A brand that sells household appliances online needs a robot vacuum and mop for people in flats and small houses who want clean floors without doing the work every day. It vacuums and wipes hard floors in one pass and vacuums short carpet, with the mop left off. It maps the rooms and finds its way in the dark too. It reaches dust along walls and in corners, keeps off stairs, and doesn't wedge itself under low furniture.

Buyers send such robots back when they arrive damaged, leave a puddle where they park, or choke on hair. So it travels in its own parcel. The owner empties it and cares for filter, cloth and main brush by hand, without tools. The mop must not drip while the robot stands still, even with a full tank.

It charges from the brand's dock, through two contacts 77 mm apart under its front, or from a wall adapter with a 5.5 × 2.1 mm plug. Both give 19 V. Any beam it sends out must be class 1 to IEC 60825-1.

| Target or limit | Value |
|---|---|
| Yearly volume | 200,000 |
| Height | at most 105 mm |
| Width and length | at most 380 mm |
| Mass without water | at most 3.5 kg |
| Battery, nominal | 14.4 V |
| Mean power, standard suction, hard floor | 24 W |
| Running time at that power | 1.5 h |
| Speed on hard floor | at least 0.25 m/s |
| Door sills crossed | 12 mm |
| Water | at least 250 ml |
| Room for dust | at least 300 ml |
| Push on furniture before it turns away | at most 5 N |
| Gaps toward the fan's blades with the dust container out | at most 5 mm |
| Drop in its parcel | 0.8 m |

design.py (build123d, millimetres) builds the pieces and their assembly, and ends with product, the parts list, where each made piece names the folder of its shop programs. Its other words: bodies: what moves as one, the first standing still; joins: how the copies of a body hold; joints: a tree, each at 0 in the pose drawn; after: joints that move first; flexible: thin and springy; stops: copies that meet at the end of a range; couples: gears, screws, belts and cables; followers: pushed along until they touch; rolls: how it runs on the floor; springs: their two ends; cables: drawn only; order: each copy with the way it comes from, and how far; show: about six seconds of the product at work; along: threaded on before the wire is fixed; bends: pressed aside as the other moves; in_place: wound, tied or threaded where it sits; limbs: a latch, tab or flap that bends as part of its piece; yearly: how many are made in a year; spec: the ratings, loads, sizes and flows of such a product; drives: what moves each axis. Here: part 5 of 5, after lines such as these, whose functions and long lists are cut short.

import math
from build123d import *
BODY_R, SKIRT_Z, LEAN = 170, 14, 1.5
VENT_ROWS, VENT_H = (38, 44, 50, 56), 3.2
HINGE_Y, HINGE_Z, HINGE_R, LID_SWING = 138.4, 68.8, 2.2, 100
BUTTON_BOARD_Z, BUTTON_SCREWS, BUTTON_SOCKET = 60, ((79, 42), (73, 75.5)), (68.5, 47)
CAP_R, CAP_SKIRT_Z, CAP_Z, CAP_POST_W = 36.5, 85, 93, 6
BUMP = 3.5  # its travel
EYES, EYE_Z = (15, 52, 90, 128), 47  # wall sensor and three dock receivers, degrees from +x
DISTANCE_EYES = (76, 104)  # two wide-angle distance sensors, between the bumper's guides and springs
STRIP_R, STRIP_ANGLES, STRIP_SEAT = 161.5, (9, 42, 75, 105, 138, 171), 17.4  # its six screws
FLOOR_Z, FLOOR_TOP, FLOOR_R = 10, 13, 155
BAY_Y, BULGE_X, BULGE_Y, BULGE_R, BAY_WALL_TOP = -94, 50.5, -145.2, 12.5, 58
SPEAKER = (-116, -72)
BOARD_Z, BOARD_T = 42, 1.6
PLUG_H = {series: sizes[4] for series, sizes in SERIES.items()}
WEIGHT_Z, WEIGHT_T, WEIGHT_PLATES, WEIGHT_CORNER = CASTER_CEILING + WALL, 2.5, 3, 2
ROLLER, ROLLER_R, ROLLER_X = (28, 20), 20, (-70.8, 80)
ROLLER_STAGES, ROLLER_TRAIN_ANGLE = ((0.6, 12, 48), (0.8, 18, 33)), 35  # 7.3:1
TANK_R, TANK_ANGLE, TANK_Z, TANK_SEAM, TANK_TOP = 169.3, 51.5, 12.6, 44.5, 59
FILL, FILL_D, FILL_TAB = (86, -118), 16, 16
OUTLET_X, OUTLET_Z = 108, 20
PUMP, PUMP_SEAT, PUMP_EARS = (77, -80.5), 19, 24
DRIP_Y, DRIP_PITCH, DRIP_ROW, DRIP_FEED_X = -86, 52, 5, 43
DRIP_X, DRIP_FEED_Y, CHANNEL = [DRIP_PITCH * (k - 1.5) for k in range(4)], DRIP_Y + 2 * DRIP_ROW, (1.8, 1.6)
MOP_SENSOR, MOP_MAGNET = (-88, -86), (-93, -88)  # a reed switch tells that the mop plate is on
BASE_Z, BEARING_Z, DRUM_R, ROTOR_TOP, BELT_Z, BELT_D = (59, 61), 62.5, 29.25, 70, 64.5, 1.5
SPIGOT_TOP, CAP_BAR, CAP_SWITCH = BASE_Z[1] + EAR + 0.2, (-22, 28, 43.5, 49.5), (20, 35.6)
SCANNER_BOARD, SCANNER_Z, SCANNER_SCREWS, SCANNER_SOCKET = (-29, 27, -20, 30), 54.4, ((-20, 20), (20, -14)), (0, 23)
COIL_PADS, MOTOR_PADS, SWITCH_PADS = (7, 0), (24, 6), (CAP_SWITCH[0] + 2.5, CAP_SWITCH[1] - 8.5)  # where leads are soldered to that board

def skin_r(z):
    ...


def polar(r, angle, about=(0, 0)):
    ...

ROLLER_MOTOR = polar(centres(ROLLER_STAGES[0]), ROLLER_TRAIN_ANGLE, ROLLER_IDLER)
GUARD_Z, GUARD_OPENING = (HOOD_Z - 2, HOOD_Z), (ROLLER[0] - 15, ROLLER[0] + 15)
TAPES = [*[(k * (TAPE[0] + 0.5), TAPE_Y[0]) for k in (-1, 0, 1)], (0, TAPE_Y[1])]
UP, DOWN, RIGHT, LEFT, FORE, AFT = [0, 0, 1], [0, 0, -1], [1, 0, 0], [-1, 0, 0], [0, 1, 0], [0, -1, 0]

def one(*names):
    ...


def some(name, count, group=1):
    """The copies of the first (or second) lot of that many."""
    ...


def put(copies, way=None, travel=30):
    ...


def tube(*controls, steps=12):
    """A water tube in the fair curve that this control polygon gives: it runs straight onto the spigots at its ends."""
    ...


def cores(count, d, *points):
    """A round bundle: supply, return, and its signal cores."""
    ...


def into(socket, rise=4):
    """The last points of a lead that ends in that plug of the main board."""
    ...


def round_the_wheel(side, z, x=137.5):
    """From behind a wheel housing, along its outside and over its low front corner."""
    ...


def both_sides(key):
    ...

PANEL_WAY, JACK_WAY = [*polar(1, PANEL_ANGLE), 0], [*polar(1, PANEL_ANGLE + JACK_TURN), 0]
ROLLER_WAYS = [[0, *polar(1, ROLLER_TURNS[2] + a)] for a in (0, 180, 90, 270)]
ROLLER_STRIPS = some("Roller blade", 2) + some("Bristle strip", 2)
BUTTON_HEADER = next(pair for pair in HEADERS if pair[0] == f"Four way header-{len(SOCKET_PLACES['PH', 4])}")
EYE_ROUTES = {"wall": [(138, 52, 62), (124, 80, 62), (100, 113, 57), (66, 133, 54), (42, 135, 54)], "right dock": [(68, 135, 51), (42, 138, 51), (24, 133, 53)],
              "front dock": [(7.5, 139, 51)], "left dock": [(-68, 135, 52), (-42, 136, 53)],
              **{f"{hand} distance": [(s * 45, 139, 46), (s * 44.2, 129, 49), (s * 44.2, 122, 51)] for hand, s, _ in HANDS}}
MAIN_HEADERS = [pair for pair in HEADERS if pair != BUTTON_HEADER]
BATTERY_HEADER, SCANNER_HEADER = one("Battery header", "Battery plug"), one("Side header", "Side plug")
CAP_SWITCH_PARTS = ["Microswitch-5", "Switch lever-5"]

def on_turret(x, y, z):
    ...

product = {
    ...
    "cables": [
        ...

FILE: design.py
        *cores(2, 1, (62, PUMP[1], 30), (64, -78, 44), (94, -73, 43), (120, -48, 48), (136, -41, 50), *round_the_wheel(1, 51), *into("pump")),
        *cores(2, 1, (*SPEAKER, FLOOR_TOP + 5), (-117, -64, 25), (-120, -47, 31), (-125, -42, 46), (-134, -40, 61), *round_the_wheel(-1, 61), *into("speaker")),
        *cores(2, 1, (MOP_SENSOR[0] - 6, MOP_SENSOR[1], FLOOR_TOP + 3), (-98, -82, 22), (-113, -63, 27), (-117, -46, 32), (-122, -42, 47), (-132, -40, 63), *round_the_wheel(-1, 63), *into("mop")),
        *cores(2, 1.3, (-36, *polar(9, ROLLER_TRAIN_ANGLE + 90, ROLLER_MOTOR), "roller frame"), (-32, 56, 50), (-33, 72, 52), (-50, 80, 57), *into("roller")),
        # coil, turret motor and cap switch are soldered to the rangefinder's board
        *cores(2, 0.6, on_turret(2, 0, BASE_Z[1]), on_turret(2.2, 0, BASE_Z[0] - 1), on_turret(*COIL_PADS, SCANNER_Z + BOARD_T)),
        *cores(2, 1, on_turret(47, 9.5, 44.5), on_turret(43, 0, 43.5), on_turret(31, 2, 48), on_turret(*MOTOR_PADS, SCANNER_Z)),
        *cores(2, 0.8, on_turret(CAP_SWITCH[0] + 5, CAP_SWITCH[1] - 5, BASE_Z[1] + 2.5), on_turret(*SWITCH_PADS, BASE_Z[1]),
               on_turret(*SWITCH_PADS, SCANNER_Z + BOARD_T)),
        # the top's two leads have service loops: they are plugged in with the top held 150 above the chassis
        *cores(6, 0.9, on_turret(0, SCANNER_SOCKET[1] + PLUG_H["PH"] - 1, SCANNER_Z - 2.25), (-3, 93, 53), (-22, 97, 55), (-42, 84, 60), (-50, 60, 63), (-62, 46, 63), (-75, 60, 63),
               (-66, 88, 65), (-42, 106, 60), (-22, 117, 55), *into("rangefinder", 2.5)),
        *cores(4, 1, (*BUTTON_SOCKET, BUTTON_BOARD_Z - PLUG_H["PH"]), (69.5, 45, 47.5), (75, 36, 52), (76, 18, 57), (63, 8, 58), (50, 18, 57), (52, 42, 55), (60, 62, 54), (60, 80, 60),
               (50, 100, 61), *into("button")),
        *[core for a, (socket, route) in zip(EYES + DISTANCE_EYES, EYE_ROUTES.items()) for core in cores(3, 0.8, (*polar(156, a), EYE_Z + 4), (*polar(150, a), EYE_Z + 4), *route, *into(socket, 2.5))],
        # water: 3 x 5 silicone tube in a wide loop from the inlet to the pump, and in an arch from the pump to the drip channels, so that neither kinks
        tube((OUTLET_X, BAY_Y + 8, OUTLET_Z), (OUTLET_X, -15, OUTLET_Z), (OUTLET_X, -35, 80), (PUMP[0] + 15, PUMP[1], 78), (PUMP[0] + 15, PUMP[1], 35)),
        tube((PUMP[0] + 7, PUMP[1], 35), (PUMP[0] + 7, PUMP[1], 60), (DRIP_FEED_X, DRIP_FEED_Y, 66), (DRIP_FEED_X, DRIP_FEED_Y, FLOOR_TOP + 5)),

        *both_sides("cables")],
    "order": [
        *both_sides("order"),
        {"group": "caster axle", "steps": [put("Caster wheel-1"), put("Caster pin-1", RIGHT)]},
        {"group": "caster unit", "steps": [put("Caster fork-1"), put("Caster stem-1", DOWN, 45), put("@caster axle", DOWN)]},
        {"group": "roller brush", "steps": [
            put("Roller core-1"), put("Roller socket-1", LEFT), *[put(strip, way, 15) for strip, way in zip(ROLLER_STRIPS, ROLLER_WAYS)],
            put(one("End bearing inner", "End bearing outer"), RIGHT), put("Roller cap-1", RIGHT)]},
        {"group": "roller drive", "steps": [
            put("Roller gear case-1"), put(one("Drive bearing inner", "Drive bearing outer"), RIGHT), put(one("Roller motor", "Roller motor shaft"), RIGHT),
            put(some("Roller motor screw", 2), LEFT), put("Idler pin-1", LEFT), put("Roller gear-1", LEFT, 40), put("Roller pinion-1", LEFT), put("Roller idler-1", LEFT),
            put("Roller gear cover-1", LEFT), put(some("Roller cover screw", 3), LEFT)]},
        {"group": "guard", "steps": [put("Roller guard-1"), put("Guard lip-1", DOWN)]},
        {"group": "roller unit", "steps": [put("Roller frame-1"), put("@roller brush", DOWN, 50), put("@roller drive", LEFT, 60), put(some("Roller case screw", 2), LEFT)]},
        {"group": "exhaust", "steps": [put("Duct-1"), put("Exhaust foam-1", UP), put("Duct cover-1", UP)]},
        {"group": "board", "steps": [put("Main board-1"), put(BATTERY_HEADER, DOWN), *[put(list(pair), UP) for pair in MAIN_HEADERS]]},
        {"group": "front", "steps": [put("Bumper-1"), put("Bumper window-1", FORE, 150), put("Bumper pad-1", FORE, 170)]},
        {"group": "head", "steps": [
            put("Turret rotor-1"), put(one("Turret bearing inner", "Turret bearing outer"), DOWN), put(one("Laser module", "Turning coil"), UP), put(some("Laser screw", 2), UP),
            put("Turret hood-1", UP), put(some("Hood screw", 2), DOWN)]},
        {"group": "scanner board", "steps": [put("Rangefinder board-1"), put("Light gate-1", UP), put(SCANNER_HEADER, DOWN)]},
        {"group": "rangefinder", "steps": [
            put("Rangefinder base-1"), put(one("Turret motor", "Turret motor shaft"), DOWN), put(some("Turret motor screw", 2), UP), put("Turret pulley-1", UP), put("Fixed coil-1", UP),
            put("@head", UP, 40), {"put": ["Turret belt-1"], "in_place": "wound"},  # the endless belt is stretched over rotor and pulley
            put("@scanner board", DOWN), put(some("Rangefinder board screw", 2), DOWN), put(CAP_SWITCH_PARTS, UP), put("Turret cap-1", UP, 40), put("Cap spring-1", UP, 40)]},
        {"group": "key board", "steps": [put("Button board-1"), put(one("Tactile switch", "Tactile plunger"), UP), put(list(BUTTON_HEADER), DOWN)]},
        {"group": "top lid", "steps": [put("Lid-1"), put("Lid magnet-2", DOWN)]},
        {"group": "top", "steps": [
            put("Top shell-1"), put("Light guide-1", DOWN, 70), put("Button-1", DOWN, 70), put("@key board", DOWN, 70), put(some("Button board screw", 2), DOWN, 70),
            put("@rangefinder", DOWN, 90), put(some("Turret screw", 3), DOWN, 70), put("Lid magnet-1", UP), put("@top lid", UP),
            put("Lid pin-1", RIGHT, 120), put("Lid pin-2", LEFT, 120)]},
        {"group": "bin top", "steps": [put("Bin cover-1"), put("Door gasket-1", DOWN), put("Bin handle-1", UP), put("Handle pin-1", RIGHT), put("Handle pin-2", LEFT)]},
        {"group": "cartridge", "steps": [put("Filter-1"), put("Filter seal-1", AFT)]},
        {"group": "dust bin", "steps": [
            put("Bin-1"), put("Filter gasket-1", AFT), {"put": ["Inlet flap-1"], "path": [[0, -10, 0], [0, 0, 40]]}, put("@cartridge", UP, 60), put("@bin top", UP),
            put("Door pin-1", FORE), put("Door pin-2", AFT)]},
        {"group": "mop", "steps": [  # the loop halves are sewn to the cloth beforehand
            put("Mop plate-1"), put("Mop magnet-1", UP), *[put(list(pair), DOWN) for pair in zip(some("Hook tape", len(TAPES)), some("Loop tape", len(TAPES)))], put("Cloth-1", DOWN)]},
        {"group": "water tank", "steps": [
            put("Tank base-1"), put("Tank top-1", UP), put("Latch spring-1", UP, 45), put("Latch-1", UP, 45), put("Latch cover-1", UP), put(some("Latch screw", 2), UP),
            put("Outlet valve-1", FORE), put("Fill plug-1", UP)]},
        put("Chassis-1"), put("Drip strip-1", DOWN), put(some("Charging pad", 2), DOWN), put("@caster unit", DOWN, 50), {"put": ["Caster clip-1"], "path": [[-8, 0, 0], [0, 0, 30]]},
        put(some("Cliff sensor", 4), UP, 60), put(some("Cliff screw", 4), UP, 60), put(one("Speaker", "Mop sensor"), UP, 60), {"put": ["Water inlet-1"], "path": [[0, 12, 0], [0, 0, 50]]},
        *[put(weight, UP, 40) for weight in some("Counterweight", WEIGHT_PLATES)], put(some("Counterweight screw", 2), UP, 40),
        put("Switch bracket-1", UP, 40), put(some("Bracket screw", 2), UP, 40),
        put(one("Rocker switch", "Rocker"), PANEL_WAY), put("Charging socket-1", JACK_WAY), {"put": ["Socket nut-1"], "path": [[-12 * v for v in JACK_WAY], [0, 0, 30]]},
        put("@roller unit", UP, 80), put(some("Pivot clamp", 2), UP, 50), put(some("Clamp screw", 2), UP, 50), put("Throat-1", UP),
        put(["@right module"], UP, 80), put(["@left module"], UP, 80), put(some("Housing screw", 6), DOWN),
        put(one("Brush gearmotor", "Brush shaft"), UP, 70), put(["Brush gearmotor-2", "Brush shaft-2"], UP, 70), put(some("Gearmotor screw", 4), UP, 60),
        put("Pump-1", UP, 60), put(some("Pump screw", 2), UP, 60), put("Fan mount-1", UP, 40), put("Fan gasket-1", UP, 40),
        put("@exhaust", UP, 40), put(some("Duct screw", 2), UP, 40), {"put": one("Fan", "Impeller"), "path": [[3.5, 0, 0], [0, 0, 40]]}, put(some("Fan screw", 3), UP, 40),
        put("@board", UP, 40), put(some("Board screw", 6), UP, 40),
        put(one("Microswitch", "Switch lever"), UP, 40), put(["Microswitch-2", "Switch lever-2"], UP, 40), put(some("Bumper spring", 2), UP, 40), put(some("Infrared sensor", len(EYES)), UP), put(some("Distance sensor", len(DISTANCE_EYES)), UP),
        put("@front", UP, 70), put("Bumper strip-1", DOWN), put(some("Strip screw", len(STRIP_ANGLES)), DOWN),
        put("@dust bin", UP, 70), put("@water tank", AFT, 110), put("@top", UP, 80), put(some("Shell screw", 6), DOWN, 70),
        put("Battery pad-1", DOWN, 40), put("Battery-1", DOWN, 40), put("Bottom cover-1", DOWN), put(some("Cover screw", 6), DOWN), put("@guard", DOWN),
        put("@right whisk", DOWN), put("@left whisk", DOWN), put(some("Brush screw", 2), DOWN), put("@mop", DOWN)],
    "show": [
        {"move": {"button": 0.25}, "seconds": 0.2}, {"move": {"button": 0}, "light": True, "seconds": 0.2},
        {"move": {"roll": 300, "turret": 1440, "roller": 2160, "right brush": 1080, "left brush": 1080, "fan": 3600}, "seconds": 2.6, "steady": True},
        {"move": {"bumper": BUMP}, "seconds": 0.2},
        {"move": {"roll": 150, "bumper": 0, "turret": 2160, "roller": 3240, "right brush": 1440, "left brush": 1440, "fan": 5400}, "seconds": 1.2},
        {"move": {"lid": LID_SWING}, "seconds": 1}, {"move": {"handle": 90}, "seconds": 0.4}, {"move": {"bin": 60}, "seconds": 0.8}],
    # Watts and hours are at standard suction on a hard floor: fan at three quarters of its speed 11, roller 4.5, wheels 3, side brushes 1.5, rangefinder 2, boards and pump 2.
    # With every drive at its rating it takes 55 W, and the 37 Wh pack lasts 40 minutes.
    "spec": {"size": [2 * BODY_R, 2 * BODY_R, CAP_Z], "grams": 3000, "volts": 14.4, "watts": 24, "run_hours": 1.5,
             "flows": [{"of": "air", "bar": 0.02, "in": [0, ROLLER[0] - 13, GUARD_Z[1]], "out": [*polar(skin_r(VENT_ROWS[1]) - 1, 200), VENT_ROWS[1]], "bore": 3},
                       {"of": "water", "bar": 0.005, "in": [*FILL, TANK_SEAM], "out": [OUTLET_X, BAY_Y - 12, OUTLET_Z], "bore": 1},  # across the tank
                       {"of": "water", "bar": 0.005, "in": [OUTLET_X, BAY_Y - 8, OUTLET_Z], "out": [OUTLET_X, BAY_Y + 8, OUTLET_Z], "bore": 1},  # through the inlet probe
                       {"of": "water", "bar": 0.2, "in": [DRIP_FEED_X, DRIP_FEED_Y, FLOOR_TOP + 5], "out": [DRIP_X[0], DRIP_Y, FLOOR_Z - 1], "bore": 1}]},
}
